**Six-motor compliant prosthetic hand, right, large size**

**Who needs it**
- Adults who have lost a hand. They need one that grips quickly, carries shopping, and survives knocks.

**What it must do**
- Six motors: each finger bends on its own; the thumb bends and swings across the palm.
- Close in 0.25 s. Pinch with 8 N; key grip with 17 N.
- Keep its finger grip with the power off. The wearer can still swing the thumb by hand.
- Sense touch at all five tips.
- Fingers give under a blow and recover.

**Loads**
- 445 N on a 30 mm handle in hooked fingers.
- 267 N pushed down along the thumb.
- 50 N on any fingertip.

**Limits**
- 500 g.
- Palm up to 95 mm wide, thumb aside; 235 mm from socket seat to open middle fingertip.
- IP64 down to the wrist; 45 °C ambient.

**Arm socket (fixed)**
- Takes a 46 mm plug. A round groove, 46.9 mm across, is centred 7.5 mm above the seat.
- 12 face teeth within 42 mm stop rotation; they need gaps 4.5 mm wide.
- Four-pole coaxial plug on the axis, for a 13 mm socket: power and two data lines.
- Two-cell battery, 8.4 V, 14 A peak.

**Wrist**
- The other hand sets its angle over at least 300°; it holds 1.5 N m.
- One hand takes the prosthesis off and puts it on.

**Volume, cost, maker**
- 150 a year of this size and side.
- Parts and assembly below $4,500 a hand; all tooling below $15,000.
- A small prosthetics workshop: short-run tooling only, assembly by hand at two benches.

The designer's answer:

**What the loads ask of a finger**

Four fingers share 445 N, so each takes 111 N. A 30 mm handle lies 38 mm from the knuckle axis: 111 × 0.038 = 4.2 N m, trying to open the finger. As the middle joint bends with the knuckle, a load on the index tip acts on a lever of about 132 mm, and on the longer middle finger's tip about 147 mm. An 8 N pinch with the index therefore needs 1.06 N m, and 50 N on the middle tip gives 7.4 N m.

**1. Motors lie in the palm, under their fingers.** A 12 mm gearhead, 10 mm motor and encoder are 42.8 mm long behind the fork. In a finger they would have to fit between knuckle and middle joint, which are 37.1 mm apart, or 29 mm in the little finger. In the palm they fit side by side at the 21 to 23 mm knuckle pitch. The thumb is 25 mm wide and has no driven middle joint, so its bending motor lies inside it.

**2. A worm holds the grip.** A spur or bevel drive would need a brake, since the motor's peak of 1.3 N m at the knuckle cannot hold 4.2 N m. A single-start worm with a 4.96° lead locks itself. It also needs no holding current, which keeps heat out of a closed palm at 45 °C.
- Ratio: 43 × 15 = 645. At 8.4 V, 50,000 rpm gives 465°/s, and 105° takes 0.23 s.
- If the worm loses half, the least for one that locks itself, and the gearhead a quarter, 1.3 N m needs 1.3/(645 × 0.5 × 0.75) = 5.4 mN m from the motor, about 3.4 A, or 3.9 A with an allowance for the motor's own losses. Each plug bears 4 A.
- The carried load puts 4.2/0.00527 = 800 N on the wheel. Its bronze teeth are thickened to 1.6 mm at the root, at the cost of the steel thread, and throated to bear along a line.
- Five drives use the same worm design and the same wheel design, which serves the cost aim.

**3. The knuckle is a metal fork.** The 7075-T6 fork holds worm, motor nose and axle in one piece, so the 9.68 mm centre distance does not depend on printed nylon. The axle is 4.97 mm, in 17-4PH aged to H900, because a cross hole for the strap's screw weakens it at the middle. A hardened strap, 2.5 mm thick, carries torque from wheel to bone.

**4. A link bends the middle joint.** A second motor per finger breaks the six-motor limit. A crossed four-bar linkage (8.55, 37.11, 8.78 and 37.04 mm; the little finger's long bars are 29 and 28.93 mm) bends the joint about as far as the knuckle. Its link is three flat leaves of 0.5 mm spring steel, bowed round the worm wheel.

**5. The middle joint has no pin.** A pin would pass every blow to the bones. Here a round head rests in an open cup, which takes the link's pull. Two TPU strips, 1.6 mm thick, hold it there and let it lift out. Silicone skin covers the joint and stretches over its back.

**6. The thumb swings on a fast worm.** The wearer must be able to push it, so this worm has four starts and a ratio of 3.75. The price is that only the motor, with 0.55 N m at peak, holds the thumb against a sideways load.

**7. The frame is printed nylon.** Milled aluminium would be stiffer, but is 2.8 times as dense, and this frame has many deep pockets. An injection mould of this complexity would take most of the tooling budget. Two deep ribs with 9 mm front flanges carry the knuckle beam down to the wrist.

**8. The wrist locks with balls.** Twenty 4 mm balls stand 0.45 mm out of the 46 mm cage, into the socket's groove. A fluted ring behind them turns 9° to let them sink 0.6 mm. A separate release button would need a second hand, so the wrist's own last click turns the ring. Eight plungers of at least 12 N, at 15.5 mm radius in holes with a 46° flank, hold 8 × 12 × 1.04 × 0.0155 = 1.5 N m before friction.

**9. Seals follow the shell joints.** A foam gasket hugs the forks. A cured bead runs round the floor and the thumb's window, and the silicone pad laps the seam. O-rings close the wrist, the worm tails, the swivel's case and the back shell's screws. The wheel slots must stay open for the moving fingers, and are packed with waterproof grease.

**10. Wiring.** One 65 × 34 mm board sits under the palm cover. Three wires a pole share 14 A, 4.7 A each. Six motors at 3.9 A would draw 23 A, so the controller holds their sum to 11.7 A, enough for three at their peak and below the motor rail's 12 A fuse. Six that press together get 1.95 A each. The thumb's leads pass near its swing axis, with a bight that pays out as it opens.

**Making**
- Powder-printed PA12: frame, cover, back shell, bones, knuckle caps, collar. No tooling.
- Milled 7075-T6: forks, thumb housing and bracket. Turned 7075-T6: wrist body, sleeve, cage, worm nuts.
- Turned stainless: worms, axles, swivel shaft. Worms are hardened, axles and swivel shaft aged, then ground where they run.
- Bronze: knuckle wheels have each gap milled where the worm will stand, since a hob passing straight through leaves no throat. The swivel wheel is hobbed.
- Laser-cut: straps, link leaves, guard, detent plate, gasket.
- Small moulds: silicone skins and pad, TPU strips.
- Bought: gear motors, touch sensors, bearing 6804, wrapped and plastic bushes, plungers, balls, pins, coaxial socket.

**Assembly and service**
1. Join the bones with their strips, add the sensors, fill the joints with soluble wax, cast the skins, wash the wax out.
2. Fit worm, nut and motor to each case; the nut sets 0.05 mm end play.
3. Lay the seals on the frame; fit the swivel drive, bracket and shaft.
4. Build each finger on its fork, slide it into the frame, and fix it with two M3 screws.
5. Add the board, wrist body and coupling, then the thumb.
6. Plug in the leads; close cover and back shell.
7. Each drive finds zero on its open stop.

For service, the shells come off first. The swivel's drive then slides out after one set screw is backed off. A finger leaves with its drive once the board, which covers the fork screws, is off too.

**Check against the brief**
- Six powered movements: met, with four knuckles, thumb bend and thumb swing.
- Closing in 0.25 s: 0.23 s at no-load speed on a full battery; start-up to be tested. At a two-cell battery's nominal 7.4 V it is 0.26 s: must the limit hold there too? Then the motors need a faster winding, and plugs for more than 4 A. With a gearhead above 50:1, which the key grip may need, the thumb's 100° take longer than 0.25 s: will the buyer accept that?
- Pinch 8 N: 1.06 of 1.3 N m for a second or two, above the 0.6 N m continuous rating; to be tested, as the worm may lose more than half. The worm then holds. If it loses over 1 − 0.5 × 1.06/1.3 = 59%, the index too needs a higher gearhead ratio, at the cost of its closing time.
- Key grip 17 N: missed. 17 × 0.075 = 1.28 of 1.3 N m leaves no margin. As 1.3 assumes the least loss of a worm that locks, one that locks safely falls short: the thumb needs a higher gearhead ratio, which has to be worked out from the worm's measured loss, and will close more slowly.
- Grip without power: the teeth alone lock down to a friction of tan 4.96° × cos 20° = 0.082, and with the drag of the worm's bushes down to about 0.043; to be tested with grease and vibration.
- Thumb moved by hand: to be tested.
- Touch at five tips: met, one sensor circuit each.
- Fingers recover from a blow: to be tested, with the skin's life over the joint.
- 445 N carried: missed. The nylon is estimated at 40 MPa and breaks from 42, and the knuckles give about 3 mm. It is a short-time limit. So that no load drops, the frame needs metal straps from knuckle beam to wrist. Still to be worked out are their course, clear of the thumb's window, which cuts away the front of one rib, their fixing at both ends, and a section that leaves the nylon at most half its breaking stress, 21 MPa; they add mass.
- 267 N along the thumb: to be tested. It bends the swivel shaft with about 250 MPa when the thumb is upright and 280 MPa when it is fully closed, above soft 303's yield of about 240 MPa. The shaft is therefore 17-4PH aged to H900, which yields at about 1170 MPa.
- 50 N on a fingertip: to be tested. One wheel tooth taking it all sees an estimated 440 MPa in the index and 490 MPa in the middle finger, about the bronze's yield. How far neighbouring teeth share the load must be worked out first; if they don't, the wheel needs a stronger bronze or thicker teeth.
- Mass 500 g: missed, about 575 g. Metal forks and the steel in six drives cost it. Will the buyer accept this, and what a stronger palm adds?
- Palm width: met, 85 mm, and 88 mm over the knuckles, of 95 mm. Length: met, at most 114.5 + 37.1 + 58.9 = 210.5 mm, of 235 mm.
- IP64: to be tested; the greased wheel slots are the weak spot.
- 45 °C: to be tested with repeated grips.
- Socket fit: met in nominal sizes, with a 46 mm cage, balls out to 46.9 mm at 7.5 mm above the seat, 12 gaps of 4.5 mm and a 13 mm coaxial socket; the play has to be worked out from the arm socket's tolerances. 8.4 V: met, as the supply rail takes 6 to 12 V. 14 A: 11.7 A for the motors and 0.3 A for the logic stay within it; the current sharing is to be tested.
- Wrist angle: met, 330° locked against 300° asked. Holding 1.5 N m: met at the weakest plunger springs, without slack before friction. One-handed removal: to be tested.
- Cost and tooling: not costed. Printed nylon, laser-cut flat parts, shared drive parts and small moulds serve them. Part and mould prices are still to be gathered, and the assembly hours worked out, which also decide whether two benches can build 150 a year.

**Not yet fit for a full bag**

The model that follows still has bare nylon ribs and the thumb's 43:1 gearhead. Both must change before its release.

design.py (build123d, millimetres) builds the pieces and their assembly, and ends with product, the parts list, where each made piece names the folder of its shop programs. Its other words: bodies: what moves as one, the first standing still; joins: how the copies of a body hold; joints: a tree, each at 0 in the pose drawn; flexible: thin and springy; stops: copies that meet at the end of a range; loops: pins that close a linkage; couples: gears, screws, belts and cables; followers: pushed along until they touch; springs: their two ends; cables: drawn only; order: each copy with the way it comes from, and how far; show: about six seconds of the product at work; stands: false if it is held, hung or bolted down; mounted: what a wall, door or bench holds; pushed: stays until it is moved on; part_of: the larger machine; yearly: how many are made in a year; spec: the ratings, loads, sizes and flows of such a product; drives: what moves each axis; tools: tool points with their payload; unit: two parts of one bought reducer or screw. Part 1 of 4:

FILE: design.py
import functools
import math
from bisect import bisect
from itertools import accumulate

from build123d import *


# The hand stands on its wrist, palm toward -y, thumb toward +x.
# Each drive and each digit has coordinates of its own about its axle: x along the axle, y toward the worm and the back, z toward the fingertip.
# Outlines are belts round circles (y, z, radius), counter-clockwise; a negative radius is a hollow.

# ---- Skeleton
BACK_LEAN = 8  # the back of the hand, and the motors under it, lean outward
KNUCKLE_LINE = (0, 16, 114.5)  # origin of the leaning plane that carries the knuckles
# finger: x, offset toward the back, offset toward the tip, fan, size
FINGERS = {"index": (33.2, -2.5, -1, 5.5, "Finger"), "middle": (10.2, 0, 0, 1, "Middle"), "ring": (-12.8, 0, -1, -3.5, "Finger"), "little": (-34, -2.5, -2, -5.5, "Little")}
OPEN_LEAN = {"Finger": 11, "Middle": 11, "Little": 7}  # a finger at rest leans toward the palm from its motor's axis
KNUCKLE_OPENS, KNUCKLE_TRAVEL = 15, 105  # at rest the fingers stand 15 degrees short of wide open
SWIVEL = (26.5, -7)  # the thumb's rotation axis
THUMB_REACH, THUMB_Z = 20, 48  # from there to the flexion axis
THUMB_SWING, THUMB_TILT = 47, 30
THUMB_OPENS, THUMB_CLOSES, SWIVEL_TRAVEL = 58, 42, 100

# ---- Crossed four-bar linkage: knuckle A, flexure B, link pins C and D
GROUND_AD, COUPLER_BC, GROUND_ANGLE = 8.55, 8.78, 28
INPUT_AB = {"Finger": 37.11, "Middle": 37.11, "Little": 29}
LINK_CD = {"Finger": 37.04, "Middle": 37.04, "Little": 28.93}
PIN_D, PIN_L, PIN_HOLE, PIN_TIGHT = 2, 12, 2.05, 1.95  # running or bonded in metal; grooved and pressed in nylon
LEAF_T, LEAF_HOLE, LEAF_EYE, LEAF_W, LEAVES = 0.5, 2.7, 1.92, 4, 3
LINK_BUSH_D, LINK_BUSH_L = 2.73, 1.8
FORK_BUSH_L, FORK_BUSH_SHOULDER = 5.6, 3.3  # it fills the fork's slot, and keeps the link amid the wheel
BOW_AT, BOW_R, BOW_SHIFT = (-3.3, 8.1), 6.6, 0.5  # the link bows round the worm wheel; the shift of its back clears the fork. 50 N on a fingertip, wide open, bend it with 810 MPa
# The middle joint has no pin. A round head on the tip bone lies in an open cup, which takes the link's pull; a TPU strip on each side keeps it there, and lets it lift out under a blow
FLEXURE_W, FLEXURE_T, FLEXURE_FREE, FLEXURE_SPAN, FLEXURE_BULB, FLEXURE_TILT = 2.3, 1.6, 8.4, 14, 3.2, 32
FLEXURE_BACK, FLEXURE_JAW, FLEXURE_SNAP = 0.8, 4.2, 0.6  # so far behind B, a strip keeps its length as it bends
HEAD_R, HEAD_W, HEAD_PLAY = 3, 5.4, 0.05
FLEXURE_X = (HEAD_W + FLEXURE_W) / 2 + 0.2
HEAD_NECK, CUP_FOOT = [(5.5, 36), (9, 70), (6, 120)], [(3.9, 225), (4.8, 252), (13, 263), (7, 325), (4.5, 365)]  # corners about B: radius and angle
# Over the joint's back and flanks the bones lie clear under the skin, and their ends are rounded: it slides there, and stretches by 30% at most
SKIN_FREE, SKIN_FREE_FROM, BONE_NOSE = 26, -2.5, 2.5
STOP_PAD = (5.4, 8)  # along the fork's shoulder, where the bone meets it wide open

# ---- Palm: z, half width, front, back, widest line, fullness of front and back, ball of the thumb
PALM = [(22, 25.5, -21.5, 21.5, 0, 2.1, 2.1, 0), (25, 29.5, -23.5, 23.2, 0.5, 2.2, 2.2, 0), (29, 32.6, -25, 24.4, 1.2, 2.4, 2.3, 0), (34, 35.2, -25, 25.3, 2, 2.6, 2.4, 0.5),
        (42, 37.5, -22.5, 26.4, 3, 2.8, 2.6, 2.5), (51, 39.2, -17.5, 27.5, 4.3, 3, 2.8, 6.5), (59, 40.4, -13, 28.4, 5.4, 3.2, 3, 8), (66, 41.2, -10, 29.2, 6.4, 3.4, 3.2, 5),
        (74, 41.8, -7.5, 30.1, 7.5, 3.6, 3.4, 0.7), (84, 42.3, -5.5, 31.2, 8.9, 3.8, 4, 0), (98, 42.5, -3.8, 32.8, 10.9, 4, 5.2, 0), (115, 42.5, -2, 34.6, 13.1, 4, 6, 0)]
THENAR_X, THENAR_SPREAD = 24, 16
PAD_T, COVER_T, SHELL_T, SEAM_Y = 1.2, 1.2, 1.5, -3
PANEL, PANEL_STEP = [(-20, 20, 0), (20, 20, 0), (31, 62, 0), (37.5, 115, 0), (-37.5, 115, 0), (-31, 62, 0)], 0.3  # x and z of the two creases between the back's panel and its flanks
PRY_AT, PRY_W, PRY_TOP = 140, 4, 27  # a notch in the back shell's lower edge
PALM_TOP, PALM_ROLL, PALM_ROLL_Y = 104.3, 9.5, 6.5  # the front rolls over under the fingers
HEM_Z, HEM_R = 22.6, 60  # the lower edge arches up at front and back
CREST_Z, CREST_R = 109.5, 210  # the back shell's upper edge
CHEEK_ROOM = [(5.8, 100.6, 0), (23, 102.5, 1), (28, 106.5, 0), (28, 125, 0), (5.8, 125, 0)]
NOTCHES, NOTCH_WALL = [((25.5, 39), 100.8), ((-20, -6.5), 100.8), ((-50, -22), 100.8)], 1.2  # under the index, ring and little fingers: x and floor
WINDOW_X, WINDOW_Y, WINDOW_Z, WINDOW_R, SILL_GAP = 13.8, 4.5, (31, 58), 2.5, 0.7  # for the thumb; the shells stand clear of its lower lug
SCOOP, SCOOP_DEEP = [(31, 56, 0), (50, 56, 0), (50, 80, 0)], 0.4  # x and z of a recess in the pad, over the thumb's root
SHELL_SCREW_X, SHELL_SCREW_Z, SHELL_POST_Y, SHELL_SEAT_Y = 20, 36, 17, 19.3
SHELL_SEAL, SHELL_GLAND = (4, 1), (5.9, 0.75)  # an O-ring round each screw, in a recess of its post, is squeezed against the frame
COVER_SCREWS, COVER_SCREW_Z, COVER_POST_Y = (-11, 6), 36, -13
TOP_SCREW = (-1, -21.8)  # x and z in the leaning plane
CATCH_X, CATCH_W, CATCH_T, CATCH_Y, BARB, BARB_NOSE, BARB_BACK = (20.6, -22.2), 5, 2, 15.5, 1.2, 3.8, 60  # the back shell's clips; their sloping backs let go at a firm pull

# ---- Seals. A foam gasket on the deck hugs the forks, a bead of sealant runs round the floor and the thumb's window, and the pad wraps the cover's edge as the seam's lip
LINER = PAD_T + COVER_T  # the seals bear so far inside the palm's outside: on the cover, and on ribs in the back shell
BEAD_H, BEAD_SQUEEZE, LIP_T, LIP_SQUEEZE, LINING_T = 1.8, 0.45, 2, 0.3, 2
GASKET_T, GASKET_SQUEEZE = 2, 0.5
GASKET_HOLE, GASKET_SLIT, SLIT_SLANT = 0.6, 0.25, 45  # it grips each sensor lead
TONGUE_W, TONGUE_L = 2.5, 0.8  # and reaches into the mouth of each fork's set screw
LOOM_AT, LOOM_HOLE, LOOM_COLLAR = (20.5, -4.6), (9, 6), 1.2  # the thumb's leads pass the window's ceiling with their plugs on, and are then potted

# ---- Palm frame, in the leaning plane where it carries the knuckles
# Two deep ribs, the back wall and the web close into a box round the middle motors; deck and shelf tie the outer knuckles to it
BEAM_Y, BEAM_Z, DECK_T, DECK_TOP, SHELF_T = (-7.5, -0.3), (-36.5, -14), 2.1, 98.1, 2
WEB_Y, WEB_Z = (-2.3, -1), -51
PLUG_NOTCH = 7.6  # in the shelf, in front of each outer motor: its plugs go through ahead of it, and its wires lie there as it passes
RIB_X, RIB_T, MID_RIB_T = (19, -0.5, -20.6), 3.4, 2
BACK_Y, BACK_T = 17.1, 1.2
BACK_KNEE, BACK_FOOT, RIB_FRONT = -68, 17, [(1.2, 63), (-13, 49), (-13, 42)]  # where the back wall turns in, and its y on the floor; y and z of the ribs' front edge
RIB_FLANGE_W, RIB_FLANGE_Y = 9, 3  # a flange along that edge takes the pull of a carried load: its width, and the y of its back
FOOT_TOP, FRAME_BORE, WRIST_SCREW_R, APRON_T = 31, 21, 15, 2.5
BOARD_W, BOARD_Z, BOARD_Y, BOARD_T = 65, (-52.5, -18.5), -9.7, 1.2
BOARD_HOLES, BOARD_HOLE, BOARD_NOTCH, BOARD_R = [(-21.5, -22.5), (21, -22.5), (-26, -33.8), (21, -32)], 2.4, 6.6, 2
RADIO_AT, RADIO_ROOM = (12.6, -25), (11, 13.5, 3)  # the beam is recessed behind the radio module
BOARD_RESTS = [(RIB_X[0], -50), (RIB_X[2], -50)]
# sockets on the main board: motors and supply along its lower edge, encoders above them, the fingers' sensors along its top
MOTOR_SOCKETS = {name: (x, -49) for name, x in dict(little=-28, swivel=-20.5, ring=-13, middle=13, thumb=20.5, index=28).items()}
ENCODER_SOCKETS = {name: (x, -39) for name, x in dict(little=-26.5, swivel=-17.5, ring=-8.5, middle=0.5, thumb=17.5, index=26.5).items()}
SENSOR_SOCKETS = dict(little=(-28.2, -23.2), ring=(-10.5, -23.2), middle=(13.4, -30.6), index=(28.2, -23.2), thumb=(9, -39))  # the middle one keeps clear of the antenna
SUPPLY_SOCKET, BUS_SOCKET = (0, -46.9), (-14, -32.6)

# ---- Digits: z and y of the section's centre, its lean toward the palm, width, depth, fullness, thickness of the skin
ROOT = [(0, 3.4, 0, 21.2, 23.4, 3.6, 0.9), (9, 3.1, 0, 21.6, 22.6, 3.4, 0.9), (17, 2.2, 0, 21.4, 20.6, 3.1, 1), (26, 0.6, 1, 20.4, 18.8, 2.9, 0.9), (34, -0.8, 5, 19.4, 19, 2.7, 0.9), (41, -2.6, 14, 19, 19.4, 2.6, 0.9)]
DIGITS = {
    "Finger": ROOT + [(50, -5.6, 21, 18.2, 16.2, 2.6, 1.3), (59, -8.8, 22, 17, 14.2, 2.5, 1.4), (67, -13.2, 32, 17, 15, 2.4, 1.7), (75.5, -19.4, 38, 16.2, 13, 2.3, 1.8)],
    "Middle": ROOT + [(51, -6.2, 23, 18.6, 16.4, 2.6, 1.3), (62, -11.2, 26, 17.4, 14.4, 2.5, 1.4), (71.5, -17.2, 36, 17.4, 15.4, 2.4, 1.7), (80.5, -24.6, 41, 16.6, 13.2, 2.3, 1.8)],
    "Little": [(0, 3.4, 0, 19, 23.4, 4.4, 0.8), (9, 3, 0, 18.6, 22.4, 4, 0.8), (15, 2.3, 0, 17.6, 20.8, 3.4, 0.9), (21, 1, 2, 16.4, 19.2, 3, 0.9), (27, -0.8, 7, 15.8, 19, 2.8, 0.9), (33, -2.8, 16, 15.6, 19, 2.7, 0.9),
               (41, -5.6, 23, 15.2, 15.4, 2.6, 1.2), (47, -8.2, 27, 15, 13.6, 2.5, 1.3), (52, -11.6, 37, 14.8, 13.4, 2.4, 1.6), (57.5, -16.2, 42, 14.2, 12, 2.3, 1.7)],
    "Thumb": [(18, 7.5, 0, 25, 21, 2, 1.1), (29, 7.5, 0, 25.2, 21.2, 2.2, 1.1), (41, 7.8, 0, 24, 20.4, 2.2, 1.1), (53, 7.4, 2, 25.6, 21.8, 2.2, 1.2), (65, 7.4, 4, 24.6, 21, 2.2, 1.3)],
}
TIP_DOME = {"Finger": 9, "Middle": 9, "Little": 8, "Thumb": 15}
ROOT_ROUND, ROOF = 9.5, 10  # the cheeks end this far below the axle, and part this far above it
ROOF_STEP = 2  # as the finger opens, the knuckle's cap passes under a lip of skin
CANT = {"Little": 2.5}  # the little finger stands more upright than its motor
NAIL_SLOPE, NAIL_DEEP = 25, 0.7
SEAMS, SEAM_W = {"Middle": (13, (-21, 5), 4, -1, 1.2), "Thumb": (14, (-11, 10), 6.5, 1, 0.95)}, 0.6  # round the middle finger's pad and the thumb's nail: width, ends, corner, side, skin left under it
ARCH_DROP, ARCH_Y = 1.6, 10  # the skin's edge arches over the knuckle's cap
AXLE_RECESS, SLIT_W, LUG_R, LINK_ROOM = 9, 2, 2.9, 9  # the link has room to bow sideways inside the bone
SENSOR_T, SENSOR_L, LEAD_SLIT, LEAD_X = 0.3, 16, 1.2, 4.6  # the lead is laid into a slit along the bones
TIP_WALL, POWDER_HOLE = 1.8, 4  # a tip bone is hollow; the touch sensor covers the hole, and its converter lies in it
GUARD_W, GUARD_Z, GUARD_Y, GUARD_T, GUARD_SCREW_X, GUARD_BOSS, GUARD_HOLE = 17, (3.2, 8.2), -7, 1, 6.3, 3.8, 2
GUARD_SCREW_D, GUARD_SCREW_L, GUARD_PILOT = 1.6, 5, 1.3

# ---- Drive: gear motor 43:1, worm and wheel 15:1, packed with waterproof PTFE grease
# The wheel, of hard-drawn CuSn8, has stub teeth that are shifted outward and thickened at the cost of the steel thread: 1.6 at their roots.
# If one tooth bears it all, a finger's share of the carried load (4.2 N m, 800 N) bends it with 280 MPa, and 50 N on a fingertip (6.6 N m) with 440
GEARHEAD_RATIO = 43
MODULE, TEETH, PRESSURE, SHIFT, ADDENDUM, DEDENDUM, HOBBED = 0.7, 15, 20, 0.5, 0.8, 1, 1.25  # shift, addendum, dedendum and that of a hobbed wheel in modules
BACKLASH, THICKENED = 0.03, 0.15
WHEEL_W, WHEEL_RIM, GAP_ANGLES = 5.6, 6.3, [360 * (k + 0.5) / TEETH for k in range(2, 10)]  # the rim clears the link's eye by 0.3; a wheel has teeth only where its worm reaches
WORM_D, WORM_Z = 8.1, (-3, 3)
STARTS = {"Worm": 1, "Swivel worm": 4}  # one start locks itself, four can be turned back by hand
CENTRES, WORM_TIP_W = {1: 9.68, 4: 10.12}, {1: 0.77, 4: 0.7}
WORM_NECK, WORM_TAIL_Z, TANG_T, TANG_Z = 6.4, -15.5, 1.5, -12.7
THRUST_Z, THRUST_JOURNAL, THRUST_R = (-7.2, -6.3), 3.96, 0.5
THRUST_BUSH, THRUST_PRESS = (4, 5.7, 3, 8, 0.8), 0.03  # bore, seat, length, flange and its thickness
TIP_BUSH, TIP_BUSH_Z, TIP_JOURNAL = (3, 4.5, 3, 7.5, 0.75), 3.35, 2.97  # its flange takes the thrust of opening
END_PLAY, LEAD_IN = 0.05, 0.3
NUT_D, NUT_PITCH, NUT_L, NUT_SLOT, NUT_THREAD_Z = 10, 0.5, 4.6, (1.5, 0.6), -7  # M10 x 0.5: it carries the thrust bush, and sets the worm's end play
NUT_Z, WORM_ROOM = THRUST_Z[0] - THRUST_BUSH[4], NUT_D - NUT_PITCH
SHAFT_SEAL, GLAND_L, NUT_LIP = (3.8, 1), 1.3, 4.2  # an O-ring behind the bush, squeezed by 13%, seals the worm's tail; threadlocker seals the nut's thread
NOSE_SEAT, NOSE_D, NOSE_L, NOSE_FLAT, MOTOR_SCREW_Z, MOTOR_SCREW_L, FORK_END = 10.1, 10.06, 3.6, 4.5, -14.5, 5, -16.5  # a set screw on the flat of its nose holds and clocks the motor
GEARHEAD_D, GEARHEAD_L, GEARHEAD_Z, MOTOR_D, MOTOR_L, ROTOR_SHAFT, OUTPUT_D = 12, 16, FORK_END, 10, 22, 1.5, 3
MOTOR_END = GEARHEAD_Z - GEARHEAD_L - MOTOR_L
MAGNET_D, MAGNET_H, MAGNET_GAP = 4, 2, 0.5
CUP_GRIP, CUP_H, CUP_BORE, CUP_NOTCH, ENCODER_T = 3, 4, 8.8, 3.4, 0.8

# ---- Knuckle
FORK_W, CHEEK_GAP, SLOT_W, EAR_R, BOSS_R = 13.4, 13.9, 5.9, 5, 2.3
FORK_BACK, TOP_R, TOP_Z, CAP_Z, BODY_R = 15.2, 5.5, 3.2, -6, 6
TAIL_Y, TAIL_Z, TAIL_SCREWS, SEAT_T = (-0.3, 3.4), -31, (-20.5, -28), 2.6
FORK_SCREW_L, FORK_SCREW_HEAD = 6, 6.9  # M3 with a collar, which spreads its pull on the nylon
SLOT_STEPS = [(3.7, -9.2), (6.4, -7.4), (7, 6.5), (8.6, 7.5)]  # floor, and where it starts: for strap screw, wheel and link
SLOT_R = 1.6
CAP_FRONT, CAP_EDGE, CAP_T, CAP_WRAP, CAP_CENTRE = 10.4, 14.5, 0.8, 80, (8.7, 3.1)  # its dome rises to the arch of the skin
BUSH, AXLE_PLAY = (5, 7, 3), 0.03  # bore, seat and length of a wrapped bush; the axle is aged to H900 and ground to run in it
AXLE_D, AXLE_L, AXLE_HEAD, AXLE_HEAD_H, AXLE_FLATS = BUSH[0] - AXLE_PLAY, 18.6, 7, 0.9, 6.4  # the head's flats clock the cross hole
# The straps are hardened, and held by a cap screw of class 12.9. 50 N on the back of the thumb's tip bend its strap with 680 MPa at the hole, and pull the screw with 1120 N, half of what it bears
FLAT, STRAP_W, STRAP_TILT, STRAP_HEEL, STRAP_HOLE = 3.5, 5.4, 7, 4.2, 2.2
STRAP_L, STRAP_T = {"Drive strap": 15, "Little drive strap": 13.5, "Thumb strap": 11.2}, {"Drive strap": 2.5, "Little drive strap": 2.5, "Thumb strap": 3}

# ---- Thumb
FLANGE_Z, THUMB_SCREW_X, THUMB_SCREW_SEAT = (-18, -11.5), 8.9, -13.7
THUMB_POCKET, THUMB_WALL, PLUG_WAY = (26, 66), 2.2, (8.5, 3)  # a lead's plug passes PLUG_WAY
CHANNEL, CHANNEL_W = (-5.2, 2.1), 3.6  # the leads are laid into an open channel in the flange
BRACKET_W, BRACKET_R, BRACKET_FLOOR, BRACKET_CHIN, HUB_R, HUB_TOP, CHEEK_Y, CHEEK_TOP, WEB_END = 18.6, 9, -13.5, 10, 6, -6.8, -11.8, 9.4, -10
GREASE_HOLE, GREASE_AT = 1.5, (-4.5, -5)
ANCHOR_AT, ANCHOR_L, THUMB_STRAP_AT = 9.4, 18, 55  # two pins hold the thumb's strap
SWIVEL_SHAFT, SWIVEL_HEAD, SWIVEL_BUSH, SWIVEL_HUB, SWIVEL_WHEEL_W, SWIVEL_PLAY = 4.97, (6.6, 1.6), (5, 7, 5, 11, 1), 10, 4.4, 0.5  # the shaft is aged to H900: 267 N along the thumb bend it with up to 280 MPa
SWIVEL_WORM_Z, SWIVEL_PINS, SWIVEL_PIN_L, LUG_D = 47.5, (37.9, 43.2), 10, 11  # spring pins through bracket, wheel and shaft carry the torque without play
SWIVEL_Z = (27.3, 55.2)
CASE_D, CASE_SEAT, CASE_SHOULDER, CASE_NOSE, CASE_END, CASE_WINDOW = 13.96, 14, -7, 11.2, 6.5, 14  # holds the swivel's worm and motor; its seat is reamed in one jig with those of the bushes
# With the shells off and one set screw backed out of its dimple, the case slides out with motor and worm; an O-ring seals it in its seat
CASE_SEAL, CASE_GROOVE, CASE_GROOVE_Z = (12, 1), 12.35, (-10.6, -9.3)
CASE_SCREW_Z, CASE_SCREW_L, CASE_DIMPLE, CASE_BOSS, KEY_HOLE = -13.5, 6, (3.1, 6.2), (7, 12.2), 6  # dimple: diameter and floor; boss: width and face

# ---- Quick-disconnect wrist
# The lands of a fluted ring hold the balls out in the groove of the arm's socket, and a spring keeps the ring there. A dog on the ring stands in a groove of the wrist body, whose ends are the wrist's stops.
# To take the hand off, it is turned to its last click, half a turn from the middle: the groove's end carries the ring on by half a pitch, the balls sink into the flutes, and the detents hold it so.
WRIST_TURN = (-165, 180)
CAGE_D, CAGE_T, CAGE_H, CAGE_LIP, BALLS, BALL_D, BALL_Z, BALL_HOLE = 46, 2.6, 10.5, (2.5, 5.2), 20, 4, 7.5, 3.8
GUIDE_W, GUIDE_SKIN, GUIDE_R = 4.2, 0.7, 0.8  # a pocket in the cage's wall guides each ball at its equator
CAGE_THREAD, CAGE_PITCH, RELIEF_D, RELIEF_W = 36, 0.5, 35.2, 1  # M36 x 0.5 carries the hand
RACE_D, RING_BORE, RING_MOUTH, RING_PLAY, FLUTE_D, FLUTE_DEEP = 38.9, 36.6, 37.1, 0.1, 10, 0.6
TAB_AT, TAB_ARC, TAB_TOP, TRACK_W = 162, 9, 13, 2  # the ring's tab stands in the sleeve's flange, and carries the spring's shoe
DOG_AT, DOG_TOP, DOG_GROOVE = 342, 15.3, (1.5, 15.6)  # the dog stands through the flange, whose slot stops it; the groove's width and floor
LOCK_TURN = 180 / BALLS
SHOE_FLOOR, SHOE_T, SHOE_W, SHOE_ARC = 11, 2, 3.4, (-4.5, 6)
SPRING_D, SPRING_WIRE, SPRING_COILS, SPRING_L, SPRING_FREE, SPRING_R, SPRING_AT = 2.2, 0.35, 16, 11, 13, 18.6, 187  # 2.6 N locked, 6.5 N released
BARREL_D, SLEEVE_D, SLEEVE_TOP, SLEEVE_LIP = 36.4, 45.6, 13.3, 28
WRIST_BEARING, WRIST_BEARING_Z = (20, 32, 7), 5  # bearing 6804
CROWN_D, CROWN_BORE, CROWN_FACE, CROWN_TEETH, CROWN_GAP, CROWN_PRESS = 42, 28.4, 1.5, 12, 4.5, 0.08
BODY_D, BODY_Z, NECK_D, NECK_TOP, CUP_D, FLOOR_Z, SHOULDER_D = 45, (13.85, 22.4), 42, 27, 38, 17.6, 22.4
FOOT_D, FOOT_SHOULDER, CORD, CUP_MOUTH = 37.5, 27.3, 1.5, 1.5  # the cup's chamfered mouth squeezes an O-ring into the corner of the frame's foot
CLIP_GROOVE, CLIP_T, CLIP_SLOT, STEM_END = 19, 1.2, 1.3, 2  # circlip DIN 471
SOCKET_D, SOCKET_L = 13, 12
DETENTS, DETENT_R, DETENT_D = 24, 15.5, 1.8  # holes in 15 degree steps; eight plungers of 13 N hold 1.7 N m, and about 2.2 with friction
PLATE_D, PLATE_BORE, PLATE_T = 43, 27, 0.5  # the body's rim bears on this plate when the hand is tilted, and relieves the bearing; it lies on an adhesive film
# Two keys are bent down from the plate, through windows in the sleeve's flange and into two of the balls' pockets. They take the detents' torque, and clock the balls to the ring within 0.6 degrees:
# the cage is screwed up to the flange, and eased back (0.025 at most) until they drop in
KEYS, KEY_W, KEY_R, KEY_BEND, KEY_END, KEY_RELIEF, KEY_CLEAR = (90, 270), 4, 20.6, 2, 9.4, 0.8, 0.4
PLUNGER_D, PLUNGER_L, PLUNGER_BALL, PLUNGER_STROKE, PLUNGER_Z = 4, 9, 2.5, 0.8, 14
PLUNGER_ANGLES = [quarter + side for quarter in (0, 90, 180, 270) for side in (-15, 15)]
COLLAR_D, COLLAR_Z, COLLAR_PAD_Z = 50, (17.5, 22.3), 14
COLLAR_ARC, COLLAR_BAND, COLLAR_SCREWS, RING_SCREW_Z = (5, 230), (32, 170), (18, 208), 18.9
RING_SCREW_SEAT, WRIST_SCREW_Z = 21.5, BODY_Z[0] + 0.2
DIMPLE_AT, DIMPLE_D, DIMPLE_DEEP, COLLAR_DIMPLE_AT = -62, 2, 1, 188


# ---- Sculpted forms
def through(rows, count):
    """Rows at even steps, on curves that pass through the given ones and never overshoot them."""
    steps = [math.hypot(b[0] - a[0], max(abs(v - u) for u, v in zip(a[1:], b[1:])) / 2) for a, b in zip(rows, rows[1:])]
    rates = [[(v - u) / h for u, v in zip(a, b)] for a, b, h in zip(rows, rows[1:], steps)]
    slopes = [rates[0], *([2 * p * q / (p + q) if p * q > 0 else 0 for p, q in zip(a, b)] for a, b in zip(rates, rates[1:])), rates[-1]]
    out = []
    for i in range(count):
        s, k = i * sum(steps) / (count - 1), 0
        while k < len(steps) - 1 and s > steps[k]:
            s, k = s - steps[k], k + 1
        t, h = s / steps[k], steps[k]
        out.append([(1 + 2 * t) * (1 - t) ** 2 * a + t * (1 - t) ** 2 * h * p + t * t * (3 - 2 * t) * b + t * t * (t - 1) * h * q for a, b, p, q in zip(rows[k], rows[k + 1], slopes[k], slopes[k + 1])])
    return out


def oval(half, front, back, n_front, n_back, count, start):
    """Points round a section that is fuller than an ellipse, at even steps, from the angle start."""
    fine = []
    for k in range(361):
        c, s = math.cos(t := math.radians(start + k)), math.sin(t)
        n, deep = (n_back, back) if s > 0 else (n_front, front)
        r = (abs(c) ** n + abs(s) ** n) ** (-1 / n)
        fine.append((half * r * c, deep * r * s))
    run = [0, *accumulate(math.dist(a, b) for a, b in zip(fine, fine[1:]))]
    spots = [(bisect(run, s := run[-1] * k / count) - 1, s) for k in range(count)]
    return [[a + (b - a) * (s - run[i]) / (run[i + 1] - run[i]) for a, b in zip(fine[i], fine[i + 1])] for i, s in spots]


def lofted(rings):
    return Solid.make_loft([Wire([Edge.make_spline(ring, periodic=True, parameters=list(range(len(ring) + 1)))]) for ring in rings])


@functools.cache
def palm_form(wall=0):
    """The palm's outside, or the surface that lies wall inside it."""
    rows, rings = through(PALM, 24), []
    for k, (z, half, front, back, mid, n_front, n_back, ball) in enumerate(rows):
        a, b = rows[max(k - 1, 0)], rows[min(k + 1, len(rows) - 1)]
        side, fore, rear, bulge = ((b[i] - a[i]) / (b[0] - a[0]) for i in (1, 2, 3, 7))
        deep = mid - front - wall * math.hypot(1, fore - bulge / 2)
        ring = oval(half - wall * math.hypot(1, side), deep, back - mid - wall * math.hypot(1, rear), n_front, n_back, 36, 90)
        rings.append([Vector(x, mid + y - ball * math.exp(-(((x - THENAR_X) / THENAR_SPREAD) ** 2)) * (min(y, 0) / deep) ** 2, z) for x, y in ring])
    return lofted(rings)


def drift(size, z):
    return math.tan(math.radians(CANT.get(size, 0))) * max(z - 6, 0)


@functools.cache
def digit_form(size, under=None):
    """A digit's outside, or the surface that lies so far under its skin."""
    less = lambda skin: 0 if under is None else skin + under
    rows = [(z, y, lean, width - 2 * less(skin), depth - 2 * less(skin), n) for z, y, lean, width, depth, n, skin in DIGITS[size]]
    z, y, lean, width, depth, n = rows[-1]
    dome = TIP_DOME[size] - 1.5 * less(DIGITS[size][-1][6])
    for t in (25, 45, 60, 72, 83):
        rise, f = dome * math.sin(math.radians(t)), math.cos(math.radians(t))
        rows.append((z + rise * math.cos(math.radians(lean)), y - rise * math.sin(math.radians(lean)), lean, width * f, depth * f, n))
    z, y, lean, width, depth, n = rows[0]
    if size == "Thumb":
        rows.insert(0, (z - 2, *rows[0][1:]))
    else:
        for t in (25, 45, 60, 72, 80):
            s, f = math.sin(math.radians(t)), math.cos(math.radians(t))
            rows.insert(0, (z - (ROOT_ROUND - less(DIGITS[size][0][6])) * s, y - 2 * s**2, 0, width - s**4, depth * f, n))
    rings = []
    for z, y, lean, width, depth, n in through(rows, 40):
        c, s = math.cos(math.radians(lean)), math.sin(math.radians(lean))
        rings.append([Vector(drift(size, z) + u, y + v * c, z + v * s) for u, v in oval(width / 2, depth / 2, depth / 2, n, n, 20, -72)])
    return lofted(rings)


# ---- Outlines and plain cutters
def belt_runs(circles):
    """The straight runs of a belt round the circles: where each starts and ends."""
    runs = []
    for (ax, ay, ar), (bx, by, br) in zip(circles, [*circles[1:], circles[0]]):
        out = math.atan2(by - ay, bx - ax) - math.acos((ar - br) / math.hypot(bx - ax, by - ay))
        runs.append(((ax + ar * math.cos(out), ay + ar * math.sin(out)), (bx + br * math.cos(out), by + br * math.sin(out))))
    return runs


def belt(circles):
    runs, edges = belt_runs(circles), []
    for (before, arrive), (leave, onward) in zip([runs[-1], *runs], runs):
        if math.dist(arrive, leave) > 1e-6:
            edges.append(Edge.make_tangent_arc(arrive, Vector(arrive) - Vector(before), leave))
        edges.append(Edge.make_line(leave, onward))
    return Face(Wire(edges))


def slab(circles, width, x=0):
    """A side outline, extruded across the digit."""
    return Solid.extrude(Plane.YZ.offset(x - width / 2) * belt(circles), (width, 0, 0))


def block(x, y, z):
    return Solid.make_box(x[1] - x[0], y[1] - y[0], z[1] - z[0], Plane((x[0], y[0], z[0])))


def rod(d, start, end):
    return Solid.make_cylinder(d / 2, math.dist(start, end), Plane(start, z_dir=Vector(end) - Vector(start)))


def across(d, y, z, half=30):
    return rod(d, (-half, y, z), (half, y, z))


def turned(profile):
    """A profile of (radius, z), turned about z."""
    return Solid.revolve(Face(Wire.make_polygon([(r, 0, z) for r, z in profile])), 360, Axis.Z)


def bore(d, start, end):
    """A hole along z with a lead-in at each end."""
    return turned([(0, start), (d / 2 + LEAD_IN, start), (d / 2, start + LEAD_IN), (d / 2, end - LEAD_IN), (d / 2 + LEAD_IN, end), (0, end)])


def prism(circles, z):
    """A plan outline, extruded between two heights."""
    return Solid.extrude(Pos(0, 0, z[0]) * belt(circles), (0, 0, z[1] - z[0]))


def point(place, *at):
    return list((place * Pos(*at)).position)


def way(place, *along):
    return list((place * Pos(*along)).position - place.position)


def polar(r, angle):
    return r * math.cos(math.radians(angle)), r * math.sin(math.radians(angle))


def both(half):
    return -half, half


# ---- Places
ALONG_X = Rot(0, 90, 0)
HAND = Pos(KNUCKLE_LINE) * Rot(-BACK_LEAN, 0, 0)
SIZE = {name: row[4] for name, row in FINGERS.items()}
KNUCKLE = {name: HAND * Pos(x, y, z) * Rot(0, fan, 0) for name, (x, y, z, fan, size) in FINGERS.items()}
FINGER = {name: place * Rot(OPEN_LEAN[SIZE[name]], 0, 0) for name, place in KNUCKLE.items()}
BRACKET = Pos(*SWIVEL, THUMB_Z) * Rot(0, 0, -90 - THUMB_SWING) * Pos(0, THUMB_REACH, 0)
THUMB = BRACKET * Rot(-THUMB_TILT, 0, 0)
DRIVE = {**KNUCKLE, "thumb": THUMB * Rot(0, 180, 0), "swivel": Pos(*SWIVEL, SWIVEL_WORM_Z) * Rot(0, 90, 0)}
DRIVE_STARTS = {name: STARTS["Swivel worm" if name == "swivel" else "Worm"] for name in DRIVE}
WHEEL_TURN = {**{name: OPEN_LEAN[size] - STRAP_TILT for name, size in SIZE.items()}, "thumb": THUMB_STRAP_AT, "swivel": THUMB_SWING}
WHEEL = {name: place * Rot(WHEEL_TURN[name], 0, 0) * Plane((0, 0, 0), (0, -1, 0), (1, 0, 0)).location for name, place in DRIVE.items()}  # z along the axle, x through the flat
MOTOR = {name: place * Pos(0, CENTRES[DRIVE_STARTS[name]], 0) for name, place in DRIVE.items()}
WORM = {name: place * Rot(0, 0, -90 + TEETH * (180 - WHEEL_TURN[name]) / DRIVE_STARTS[name]) for name, place in MOTOR.items()}
ON_FLAT = Plane((0, 0, 0), (0, 0, 1), (1, 0, 0)).location  # on a wheel's flat: z out of it, y along the strap
WORM_Y = CENTRES[1]
PIN_AT = polar(GROUND_AD, 90 - GROUND_ANGLE)
ANCHORS = [point(BRACKET.inverse() * WHEEL["thumb"] * ON_FLAT, 0, ANCHOR_AT, h)[1:] for h in (FLAT - PIN_D / 2 - 0.02, FLAT + STRAP_T["Thumb strap"] + PIN_D / 2 + 0.02)]


def link_pins(size):
    """D and C in the coordinates of the finger at rest."""
    d, ab = polar(GROUND_AD, 90 - GROUND_ANGLE - OPEN_LEAN[size]), INPUT_AB[size]
    bd = math.hypot(d[0], ab - d[1])
    at_b = math.acos((bd**2 + COUPLER_BC**2 - LINK_CD[size] ** 2) / (2 * bd * COUPLER_BC)) - math.atan2(d[0], ab - d[1])
    return d, (-COUPLER_BC * math.sin(at_b), ab - COUPLER_BC * math.cos(at_b))


def link_place(name, leaf):
    d, c = link_pins(SIZE[name])
    return FINGER[name] * Pos((leaf - LEAVES / 2) * LEAF_T, *d) * Rot(math.degrees(math.atan2(d[0] - c[0], c[1] - d[1])), 0, 0) * Plane.YZ.location


def flexure_place(size, side=0):
    return Pos(side * FLEXURE_X, 0, INPUT_AB[size]) * Rot(FLEXURE_TILT, 0, 0) * Pos(0, FLEXURE_BACK, 0) * Plane.YZ.location


def tip_place(size):
    z, y, lean = DIGITS[size][-1][:3]
    return Pos(drift(size, z), y, z) * Rot(lean, 0, 0)


# ---- Fingers
def flexure_outline(less=0):
    with BuildSketch() as outline:
        Rectangle(FLEXURE_T, FLEXURE_SPAN)
        with Locations(*[(0, y) for y in both(FLEXURE_SPAN / 2)]):
            Circle((FLEXURE_BULB - less) / 2)
        fillet(outline.vertices().filter_by(lambda v: abs(abs(v.X) - FLEXURE_T / 2) < 0.01), 0.6)
    return outline.sketch


def make_flexure():
    with BuildPart() as flexure:
        extrude(flexure_outline(), FLEXURE_W / 2, both=True)
    return flexure.part


def keyholes(size):
    """The flexures' seats, a little tight on their bulbs. Each is open to its own side through a narrower mouth, which the soft bulb snaps behind."""
    return [flexure_place(size, side) * Pos(0, 0, -side * FLEXURE_W / 2) * Solid.extrude(flexure_outline(less).face(), (0, 0, side * deep)) for side in (-1, 1) for less, deep in ((0.1, FLEXURE_W + 0.1), (FLEXURE_SNAP, 20))]


def about_joint(size, corners):
    """A fan from the middle joint's centre, as wide as its head."""
    return Pos(0, 0, INPUT_AB[size]) * slab([(0, 0, 0), *[(*polar(*corner), 0) for corner in corners]], HEAD_W)


def stop_pads(size):
    """Under the bone's roof. Wide open they lie on the fork's shoulders: the drive takes its zero there."""
    shoulder = 90 - GROUND_ANGLE + math.degrees(math.acos((EAR_R - BOSS_R) / GROUND_AD))
    outline = [(EAR_R, -STOP_PAD[0], 0), (EAR_R, -STOP_PAD[1], 0), (EAR_R + 1.5, -STOP_PAD[1] - 1.5, 0), (EAR_R + 3.6, -STOP_PAD[0] - 2, 0)]
    inner, outer = SLOT_W / 2 + 0.3, CHEEK_GAP / 2 + 0.2
    return [Rot(shoulder + KNUCKLE_OPENS - OPEN_LEAN[size], 0, 0) * slab(outline, outer - inner, x) for x in both((inner + outer) / 2)]


def fork_room():
    return block(both(CHEEK_GAP / 2), both(25), (-15, ROOF))


def axle_seats(start, end):
    return [rod(AXLE_RECESS, (side * start, 0, 0), (side * end, 0, 0)) for side in (-1, 1)]


def guard_bosses():
    z, back = sum(GUARD_Z) / 2, GUARD_Y + GUARD_SCREW_L - GUARD_T
    outline, inner = [(GUARD_Y, z - 2, 0), (back - 1, z - 2, 0), (back, z - 0.8, 0), (back, ROOF + 1, 0), (GUARD_Y, ROOF + 1, 0)], GUARD_SCREW_X - GUARD_BOSS / 2
    return [slab(outline, GUARD_W / 2 - inner, x) for x in both((GUARD_W / 2 + inner) / 2)]


def guard_room():
    return block(both(15), (GUARD_Y - 5, GUARD_Y), (GUARD_Z[0] - 0.2, ROOF))


def sensor_zone(size):
    return tip_place(size) * block(both(20), (-20, 2), (-SENSOR_L, 20))


def lead_way(size):
    """Points of the sensor lead's way, from the sensor along both bones to the knuckle."""
    z, y, lean, width, depth, n, skin = DIGITS[size][-2]
    ab, pin = INPUT_AB[size], link_pins(size)[1]
    front = (depth / 2 - skin) * (1 - ((LEAD_X - drift(size, z)) / (width / 2 - skin)) ** n) ** (1 / n) - SENSOR_T - 0.6
    dy, dz = polar(front, lean)
    return [(LEAD_X, y - dy, z - dz), (LEAD_X, pin[0] + 1.6, pin[1] + 2.7), (LEAD_X, -3, ab - 12), (LEAD_X, -2.6, ROOF)]


def lead_slit(size):
    """From the lead's way out to the bones' front."""
    floor = [(y + LEAD_SLIT / 2, z, 0) for x, y, z in reversed(lead_way(size))]
    return slab([(floor[0][0], ROOF - 1, 0), *floor[1:], (floor[-1][0] - 1, floor[-1][1] + 1, 0), (-30, floor[-1][1] - 6, 0), (-30, ROOF - 1, 0)], LEAD_SLIT, LEAD_X)


def skin_relief(size, side):
    """What a bone gives up under the free skin: a thin layer, and the rounding of its end, which is lofted through the end's own section."""
    place, core = flexure_place(size), digit_form(size, SENSOR_T)
    zone = lambda far: place * block((SKIN_FREE_FROM, 20), sorted((side * (FLEXURE_FREE / 2 - 1), side * far)), both(20))
    end = Axis(point(place, 0, side * FLEXURE_FREE / 2, 0), way(place, 0, side, 0))
    rays = [Vector(way(place, math.cos(t), 0, math.sin(t))) for t in (math.tau * k / 24 for k in range(24))]
    rings = []
    for rise, inset in ((-0.2, 0.6 * BONE_NOSE), (0.25 * BONE_NOSE, 0.25 * BONE_NOSE), (BONE_NOSE, -0.1)):
        centre = end.position + end.direction * rise
        reach = [max((at - centre).dot(ray) for at, normal in core.find_intersection_points(Axis(centre, ray))) for ray in rays]
        rings.append([centre + ray * (r - inset) for ray, r in zip(rays, reach)])
    rails = [Edge.make_spline(list(spots)) for spots in zip(*rings)]
    return [zone(SKIN_FREE / 2).cut(core), zone(FLEXURE_FREE / 2 + BONE_NOSE - 0.1).cut(lofted([[rail @ (k / 15) for rail in rails] for k in range(16)]))]


def make_proximal_bone(size="Finger"):
    ab, strap = INPUT_AB[size], "Little drive strap" if size == "Little" else "Drive strap"
    jaw = point(flexure_place(size), -FLEXURE_JAW, -FLEXURE_FREE / 2, 0)[1:]
    heel = point(flexure_place(size), 15, -FLEXURE_FREE / 2, 0)[1:]
    with BuildPart() as bone:
        add(digit_form(size, 0))
        add(slab([(-60, ab - 15, 0), (-12, ab - 15, 0), (jaw[0], ab - 11.5, 0), (*jaw, 0), (*heel, 0), (20, 120, 0), (-60, 120, 0)], 40), mode=Mode.SUBTRACT)  # room for the tip to fold
        for cut in skin_relief(size, -1):
            add(cut, mode=Mode.SUBTRACT)
        add(about_joint(size, CUP_FOOT))
        add([across(2 * (HEAD_R + HEAD_PLAY), 0, ab), fork_room(), block(both(CHEEK_GAP / 2), (1.2, 25), (0, ROOF + ROOF_STEP))], mode=Mode.SUBTRACT)
        add(slab([(1.2, ROOF - 1, 0), (10.6, ROOF - 1, 0), (6, ab - 12, 1), (0.2, ab - 14, 1)], LINK_ROOM), mode=Mode.SUBTRACT)
        add(stop_pads(size))
        add(axle_seats(CHEEK_GAP / 2, AXLE_L / 2))
        add(axle_seats(AXLE_L / 2, 15), mode=Mode.SUBTRACT)
        add(slab([(2.2, ROOF - 1, 0), (12.9, ROOF - 1, 0), (10.2, 17, 0), (1.5, ab + 2.5, 0), (-14, ab + 2.5, 0), (-5.1, ab - 12, 0)], SLIT_W), mode=Mode.SUBTRACT)  # way of the link
        add(Rot(-STRAP_TILT, 0, 0) * block(both(STRAP_W / 2 + 0.3), (-FLAT - STRAP_T[strap] - 0.15, -FLAT + 0.15), (0, STRAP_L[strap] + 0.6)), mode=Mode.SUBTRACT)  # the strap is bedded in epoxy
        if size == "Little":
            add(guard_bosses())
            add(guard_room(), mode=Mode.SUBTRACT)
            add([rod(GUARD_PILOT, (x, GUARD_Y, sum(GUARD_Z) / 2), (x, GUARD_Y + GUARD_SCREW_L, sum(GUARD_Z) / 2)) for x in both(GUARD_SCREW_X)], mode=Mode.SUBTRACT)
        add([*keyholes(size), ALONG_X * bore(BUSH[0] + 0.1, *both(AXLE_L / 2)), lead_slit(size)], mode=Mode.SUBTRACT)
    return bone.part


def make_little_proximal_bone():
    return make_proximal_bone("Little")


def make_tip_bone(size="Finger"):
    c = link_pins(size)[1]
    jaw = point(flexure_place(size), -FLEXURE_JAW, FLEXURE_FREE / 2, 0)[1:]
    heel = point(flexure_place(size), 18, FLEXURE_FREE / 2, 0)[1:]
    with BuildPart() as bone:
        add(digit_form(size, 0))
        add(slab([(*c, LUG_R), (*jaw, 0), (*heel, 0), (heel[0], 120, 0), (-60, 120, 0), (-60, c[1] + 30, 0)], 40), mode=Mode.INTERSECT)
        for cut in skin_relief(size, 1):
            add(cut, mode=Mode.SUBTRACT)
        add(sensor_zone(size).cut(digit_form(size, SENSOR_T)), mode=Mode.SUBTRACT)
        add(digit_form(size, TIP_WALL) & block((-10, LEAD_X - 2), both(40), (c[1] + 6, 120)), mode=Mode.SUBTRACT)
        add(tip_place(size) * rod(POWDER_HOLE, (0, -2, POWDER_HOLE - SENSOR_L), (0, -15, POWDER_HOLE - SENSOR_L)), mode=Mode.SUBTRACT)
        add([about_joint(size, HEAD_NECK), across(2 * HEAD_R, 0, INPUT_AB[size], HEAD_W / 2)])
        add(slab([(*c, LEAF_EYE + 0.2), (c[0] - 12, c[1] + 1, 0), (c[0] - 4, c[1] - 12, 0), (c[0] + 12, c[1] - 9, 0), (c[0] + 12, c[1] - 4, 0)], SLIT_W), mode=Mode.SUBTRACT)  # a funnel that nests the link's eye in line with the pin
        add([*keyholes(size), across(PIN_TIGHT, *c), lead_slit(size)], mode=Mode.SUBTRACT)
    return bone.part


def make_middle_tip_bone():
    return make_tip_bone("Middle")


def make_little_tip_bone():
    return make_tip_bone("Little")


def make_sensor(size):
    """Six force-sensing resistors on a flexible circuit, wrapped round pad, tip and sides."""
    with BuildPart() as film:
        add(digit_form(size, 0))
        add(sensor_zone(size).cut(digit_form(size, SENSOR_T)), mode=Mode.INTERSECT)
    return film.part


def skin_marks(size):
    """The flat of a digit's nail, and its seam."""
    slope = math.radians(NAIL_SLOPE)
    nail = math.hypot(DIGITS[size][-1][4] / 2 * math.cos(slope), TIP_DOME[size] * math.sin(slope)) - NAIL_DEEP
    marks = [tip_place(size) * Rot(NAIL_SLOPE, 0, 0) * block(both(15), (nail, nail + 5), both(15))]
    if size in SEAMS:
        width, (start, end), corner, side, left = SEAMS[size]
        outer, inner = (Solid.extrude(Plane.XZ * belt(rounded_box(both(width / 2 - less), (start + less, end - less), corner - less)), (0, side * 20, 0)) for less in (0, SEAM_W))
        marks.append((tip_place(size) * outer.cut(inner)).cut(digit_form(size, -left)))
    return marks


def knuckle_opening():
    r = (CHEEK_GAP**2 / 4 + ARCH_DROP**2) / 2 / ARCH_DROP
    return fork_room().cut(block(both(10), (ARCH_Y, 30), (ROOF - 2 * ARCH_DROP, ROOF + 1)).cut(rod(2 * r, (0, 0, ROOF - r - 0.05), (0, 35, ROOF - r - 0.05))))


def skin_openings(size):
    if size == "Thumb":
        return [block(both(30), both(30), (0, -FLANGE_Z[0] - LIP_SQUEEZE))]  # the hem stands proud of the bone, and seals on the housing's flange
    return [knuckle_opening(), across(AXLE_RECESS + 0.1, 0, 0), across(PIN_D + 0.1, *link_pins(size)[1]), *([*guard_bosses(), guard_room()] if size == "Little" else [])]


def make_finger_skin(size="Finger"):
    with BuildPart() as skin:
        add(digit_form(size))
        add(digit_form(size, 0), mode=Mode.SUBTRACT)
        for cut in (*skin_marks(size), *skin_openings(size)):
            add(cut, mode=Mode.SUBTRACT)
    return skin.part


def make_middle_finger_skin():
    return make_finger_skin("Middle")


def make_little_finger_skin():
    return make_finger_skin("Little")


def make_thumb_skin():
    return make_finger_skin("Thumb")


def leaf_outline(size):
    return [(0, 0, LEAF_EYE), (BOW_AT[0], BOW_AT[1] + BOW_SHIFT, BOW_R + LEAF_W), (0, LINK_CD[size], LEAF_EYE), (*BOW_AT, -BOW_R)]


def make_link_leaf(size="Finger"):  # all three leaves are flat
    with BuildPart() as leaf:
        extrude(belt(leaf_outline(size)), LEAF_T, dir=(0, 0, 1))
        with Locations((0, 0), (0, LINK_CD[size])):
            Hole(LEAF_HOLE / 2)
    return leaf.part


def make_little_link_leaf():
    return make_link_leaf("Little")


LINK_BUSH = [(PIN_HOLE / 2, 0), (LINK_BUSH_D / 2, 0), (LINK_BUSH_D / 2, LINK_BUSH_L - 0.15), (LINK_BUSH_D / 2 - 0.1, LINK_BUSH_L), (PIN_HOLE / 2, LINK_BUSH_L)]


def make_link_bush():
    with BuildPart() as bush:
        add(turned(LINK_BUSH))
    return bush.part


FORK_BUSH_SEAT = LEAVES * LEAF_T / 2

FORK_BUSH = [(PIN_HOLE / 2, -FORK_BUSH_L / 2), (FORK_BUSH_SHOULDER / 2, -FORK_BUSH_L / 2), (FORK_BUSH_SHOULDER / 2, -FORK_BUSH_SEAT), (LINK_BUSH_D / 2, -FORK_BUSH_SEAT), (LINK_BUSH_D / 2, FORK_BUSH_SEAT + LEAD_IN),
             (LEAF_HOLE / 2 - 0.02, FORK_BUSH_SEAT + 2 * LEAD_IN), (LEAF_HOLE / 2 - 0.02, FORK_BUSH_L / 2), (PIN_HOLE / 2, FORK_BUSH_L / 2)]


def make_fork_bush():
    with BuildPart() as bush:
        add(turned(FORK_BUSH))
    return bush.part


def rounded_box(x, y, r):
    return [(x[0] + r, y[0] + r, r), (x[1] - r, y[0] + r, r), (x[1] - r, y[1] - r, r), (x[0] + r, y[1] - r, r)]


def strap_outline(kind):
    return rounded_box(both(STRAP_W / 2), (-STRAP_HEEL, STRAP_L[kind]), 1)


def make_drive_strap(kind="Drive strap"):
    with BuildPart() as strap:
        extrude(belt(strap_outline(kind)), STRAP_T[kind], dir=(0, 0, 1))
        Hole(STRAP_HOLE / 2)
    return strap.part


def make_little_drive_strap():
    return make_drive_strap("Little drive strap")


def make_thumb_strap():
    return make_drive_strap("Thumb strap")


GUARD = rounded_box(both(GUARD_W / 2), both((GUARD_Z[1] - GUARD_Z[0]) / 2), 1.5)


def make_knuckle_guard():
    with BuildPart() as guard:
        extrude(belt(GUARD), GUARD_T, dir=(0, 0, 1))
        with Locations(*[(x, 0) for x in both(GUARD_SCREW_X)]):
            Hole(GUARD_HOLE / 2)
    return guard.part


# ---- Knuckles
FORK_TOP = (FORK_BACK - TOP_R, TOP_Z, TOP_R)
FORK = [(TAIL_Y[0] + 0.5, TAIL_Z + 0.5, 0.5), (TAIL_Y[1] - 0.5, TAIL_Z + 0.5, 0.5), (TAIL_Y[1] + SLOT_R, FORK_END - SLOT_R, -SLOT_R), (WORM_Y + BODY_R - 0.5, FORK_END + 0.5, 0.5), (WORM_Y + BODY_R - 0.5, -7.7, 0.5),
        (FORK_BACK + SLOT_R, -5.8, -SLOT_R), FORK_TOP, (*PIN_AT, BOSS_R), (0, 0, EAR_R), (-0.2, -8.5, -3.3), (TAIL_Y[0] + 0.5, -12.4, 0.5)]
FORK_BODY = rounded_box(both(FORK_W / 2 + 0.05), (-10, WORM_Y + BODY_R + 0.05), BODY_R)
TIP_SEAT = (TIP_BUSH_Z + TIP_BUSH[4], TIP_BUSH_Z + TIP_BUSH[2] + 0.2)  # the bush stops on its flange; the reamer goes on past its end


def fork_plan(play):
    """A fork's body, seen along its motor."""
    half, back = FORK_W / 2 + play, WORM_Y + BODY_R + play
    return [(-half, TAIL_Y[0] - min(play, 0), 0), (half, TAIL_Y[0] - min(play, 0), 0), *rounded_box(both(half), (0, back), BODY_R + play)[2:]]


def drive_bore():
    """From the motor's side: its nose's seat, the nut's thread, the worm's room, the tip bush's seat."""
    steps = [(NOSE_SEAT, FORK_END + LEAD_IN, NUT_Z - NUT_L), (NUT_D, NUT_Z - NUT_L, NUT_THREAD_Z), (WORM_ROOM, NUT_THREAD_Z, TIP_SEAT[0]),
             (TIP_BUSH[1], *TIP_SEAT), (TIP_BUSH[1] - 0.1, TIP_SEAT[1], TIP_SEAT[1] + 0.5)]
    return steps, turned([(0, FORK_END), (NOSE_SEAT / 2 + LEAD_IN, FORK_END), *[(d / 2, z) for d, z0, z1 in steps for z in (z0, z1)], (0, steps[-1][2])])


def drive_cuts():
    """The worm's bore, the face that the gearhead sits on, and the M2.5 hole of its set screw."""
    return [drive_bore()[1], rod(GEARHEAD_D + 0.4, (0, 0, FORK_END - 2), (0, 0, FORK_END)), rod(2.5, (0, 0, MOTOR_SCREW_Z), (0, -15, MOTOR_SCREW_Z))]


def wheel_slot(steps):
    return [Solid.extrude(Plane.XZ.offset(-floor) * belt(rounded_box(both(SLOT_W / 2), (start, 20), SLOT_R)), (0, -20, 0)) for floor, start in steps]


def fork_blank():
    return slab(FORK, FORK_W).cut(block(both(10), (WORM_Y, 20), (TAIL_Z, 15)).cut(prism(FORK_BODY, both(40))))


def make_knuckle_fork():
    with BuildPart() as fork:
        add(fork_blank())
        with Locations((0, WORM_Y, 0)):
            add(drive_cuts(), mode=Mode.SUBTRACT)
        add(wheel_slot(SLOT_STEPS), mode=Mode.SUBTRACT)
        add([ALONG_X * bore(BUSH[1], *both(FORK_W / 2)), across(PIN_HOLE, *PIN_AT)], mode=Mode.SUBTRACT)
        add([rod(3, (0, TAIL_Y[0], z), (0, TAIL_Y[1] + 0.5, z)) for z in TAIL_SCREWS], mode=Mode.SUBTRACT)  # M3
    return fork.part


def cap_form():
    half = FORK_W / 2
    with BuildPart() as cap:
        with BuildSketch(Plane.XY.offset(CAP_CENTRE[1])) as section:
            with BuildLine():
                Polyline((half, CAP_EDGE), (half, CAP_FRONT), (-half, CAP_FRONT), (-half, CAP_EDGE))
                ThreePointArc((half, CAP_EDGE), (0, FORK_BACK + CAP_T), (-half, CAP_EDGE))
            make_face()
        extrude(section.sketch, CAP_CENTRE[1] - CAP_Z - 0.2, dir=(0, 0, -1))
        revolve(section.sketch, Axis((0, *CAP_CENTRE), (1, 0, 0)), CAP_WRAP)
    return cap.part


def make_knuckle_cap():
    """It hugs the fork's round back and top."""
    form = cap_form()
    with BuildPart() as cap:
        add(form)
        add([Pos(0, 0.05, 0.02) * fork_blank(), block(both(10), (0, CAP_FRONT), both(20))], mode=Mode.SUBTRACT)
    return cap.part


AXLE = [(0, -AXLE_L / 2), (AXLE_D / 2 - 0.3, -AXLE_L / 2), (AXLE_D / 2, 0.3 - AXLE_L / 2), (AXLE_D / 2, AXLE_L / 2), (AXLE_HEAD / 2, AXLE_L / 2), (AXLE_HEAD / 2, AXLE_L / 2 + AXLE_HEAD_H - 0.3),
        (AXLE_HEAD / 2 - 0.3, AXLE_L / 2 + AXLE_HEAD_H), (0, AXLE_L / 2 + AXLE_HEAD_H)]


def make_knuckle_axle():
    with BuildPart() as axle:
        add(turned(AXLE))
        add(across(2, 0, 0), mode=Mode.SUBTRACT)  # M2
        Box(AXLE_FLATS, 2 * AXLE_HEAD, 2 * AXLE_L, mode=Mode.INTERSECT)
    return axle.part


# ---- Worms and wheels
def lead_angle(starts):
    return math.asin(starts * MODULE / WORM_D)


def worm_lead(starts):
    return math.pi * WORM_D * math.tan(lead_angle(starts))


def flank_angle(starts):
    return round(math.degrees(math.atan(math.tan(math.radians(PRESSURE)) / math.cos(lead_angle(starts)))))


WORM_TIP, WORM_ROOT, HOB_TIP = WORM_D / 2 + ADDENDUM * MODULE, WORM_D / 2 - DEDENDUM * MODULE, WORM_D / 2 + DEDENDUM * MODULE
WORM_SHOULDERS, WORM_END = (THRUST_Z[0], TIP_BUSH_Z - END_PLAY), TIP_BUSH_Z + TIP_BUSH[2]
WORM_CORE = [(0, WORM_TAIL_Z), (THRUST_JOURNAL / 2 - LEAD_IN, WORM_TAIL_Z), (THRUST_JOURNAL / 2, WORM_TAIL_Z + LEAD_IN), (THRUST_JOURNAL / 2, THRUST_Z[0]), (WORM_TIP, THRUST_Z[0]), (WORM_TIP, THRUST_Z[1]),
              (WORM_NECK / 2, THRUST_Z[1]), (WORM_NECK / 2, WORM_SHOULDERS[1]), (TIP_JOURNAL / 2, WORM_SHOULDERS[1]),
              (TIP_JOURNAL / 2, WORM_END - LEAD_IN), (TIP_JOURNAL / 2 - LEAD_IN, WORM_END), (0, WORM_END)]


def make_worm(starts=STARTS["Worm"]):
    lead, top, floor = worm_lead(starts), WORM_TIP + 0.1, WORM_TIP_W[starts] / 2
    mouth = floor + (top - WORM_ROOT) * math.tan(math.radians(flank_angle(starts)))
    section = Face(Wire.make_polygon([(WORM_ROOT, 0, -floor), (top, 0, -mouth), (top, 0, mouth), (WORM_ROOT, 0, floor)]))
    groove = Solid.sweep(section, Wire([Edge.make_helix(lead, lead, WORM_D / 2)]), is_frenet=True)
    slot = [(TANG_T / 2 + LEAD_IN, WORM_TAIL_Z, 0), (TANG_T / 2, WORM_TAIL_Z + LEAD_IN, 0), (TANG_T / 2, TANG_Z, 0)]
    with BuildPart() as worm:
        add(rod(2 * WORM_TIP, (0, 0, WORM_Z[0]), (0, 0, WORM_Z[1])))
        for start in range(starts):
            for turn in range(math.floor((WORM_Z[0] - mouth) / lead), math.ceil((WORM_Z[1] + mouth) / lead)):
                add(Pos(0, 0, turn * lead) * Rot(0, 0, 360 * start / starts) * groove, mode=Mode.SUBTRACT)
        add(turned(WORM_CORE))
        fillet(worm.edges().filter_by(GeomType.CIRCLE).filter_by_position(Axis.Z, THRUST_Z[0], THRUST_Z[0]).sort_by(SortBy.RADIUS)[0], THRUST_R)
        add(slab([*slot, *[(-y, z, 0) for y, z, r in reversed(slot)]], WORM_D), mode=Mode.SUBTRACT)  # for the gearhead's tang
    return worm.part


def make_swivel_worm():
    return make_worm(STARTS["Swivel worm"])


def wheel_radius(starts):
    return TEETH * MODULE / math.cos(lead_angle(starts)) / 2


def wheel_tip(starts):
    return wheel_radius(starts) + (SHIFT + ADDENDUM) * MODULE


HOB_AT = wheel_radius(1) + SHIFT * MODULE + WORM_D / 2
THROAT_R = HOB_AT - wheel_tip(1)


def throat_root(z):
    return HOB_AT - math.sqrt(HOB_TIP**2 - z**2)


def gap_edge(r, z, side):
    """How far to one side, in degrees, the worm's thread sweeps a wheel's gap at this radius, z from the middle plane."""
    lead, slope, swept = worm_lead(1), math.tan(math.radians(flank_angle(1))), []
    for k in range(-50, 51):
        turn = k / 50 * math.acos(min(throat_root(z) / r, 1))
        deep = HOB_AT - r * math.cos(turn)
        flank = side * (lead / 4 + (BACKLASH - THICKENED) / 2 - (math.hypot(deep, z) - WORM_D / 2) * slope) + lead * math.atan2(z, deep) / math.tau
        swept.append(side * (turn + (flank - r * math.sin(turn)) / wheel_radius(1)))
    return side * math.degrees(max(swept))


def throated_gap():
    """The gap between two teeth that wrap the worm, and so bear on it along a line."""
    sections = []
    for k in range(-4, 5):
        z = k * (WHEEL_W + 0.1) / 8
        radii = [throat_root(z) + share * (WHEEL_RIM + 0.05 - throat_root(z)) for share in (0, 0.08, 0.3, 0.65, 1)]
        left, right = ([(*polar(r, gap_edge(r, z, side)), z) for r in radii] for side in (-1, 1))
        sections.append(Wire([Edge.make_spline(left), Edge.make_line(left[-1], beyond := (WHEEL_RIM + 1, 0, z)), Edge.make_line(beyond, right[-1]), Edge.make_spline(right[::-1]), Edge.make_line(right[0], left[0])]))
    return Solid.make_loft(sections)
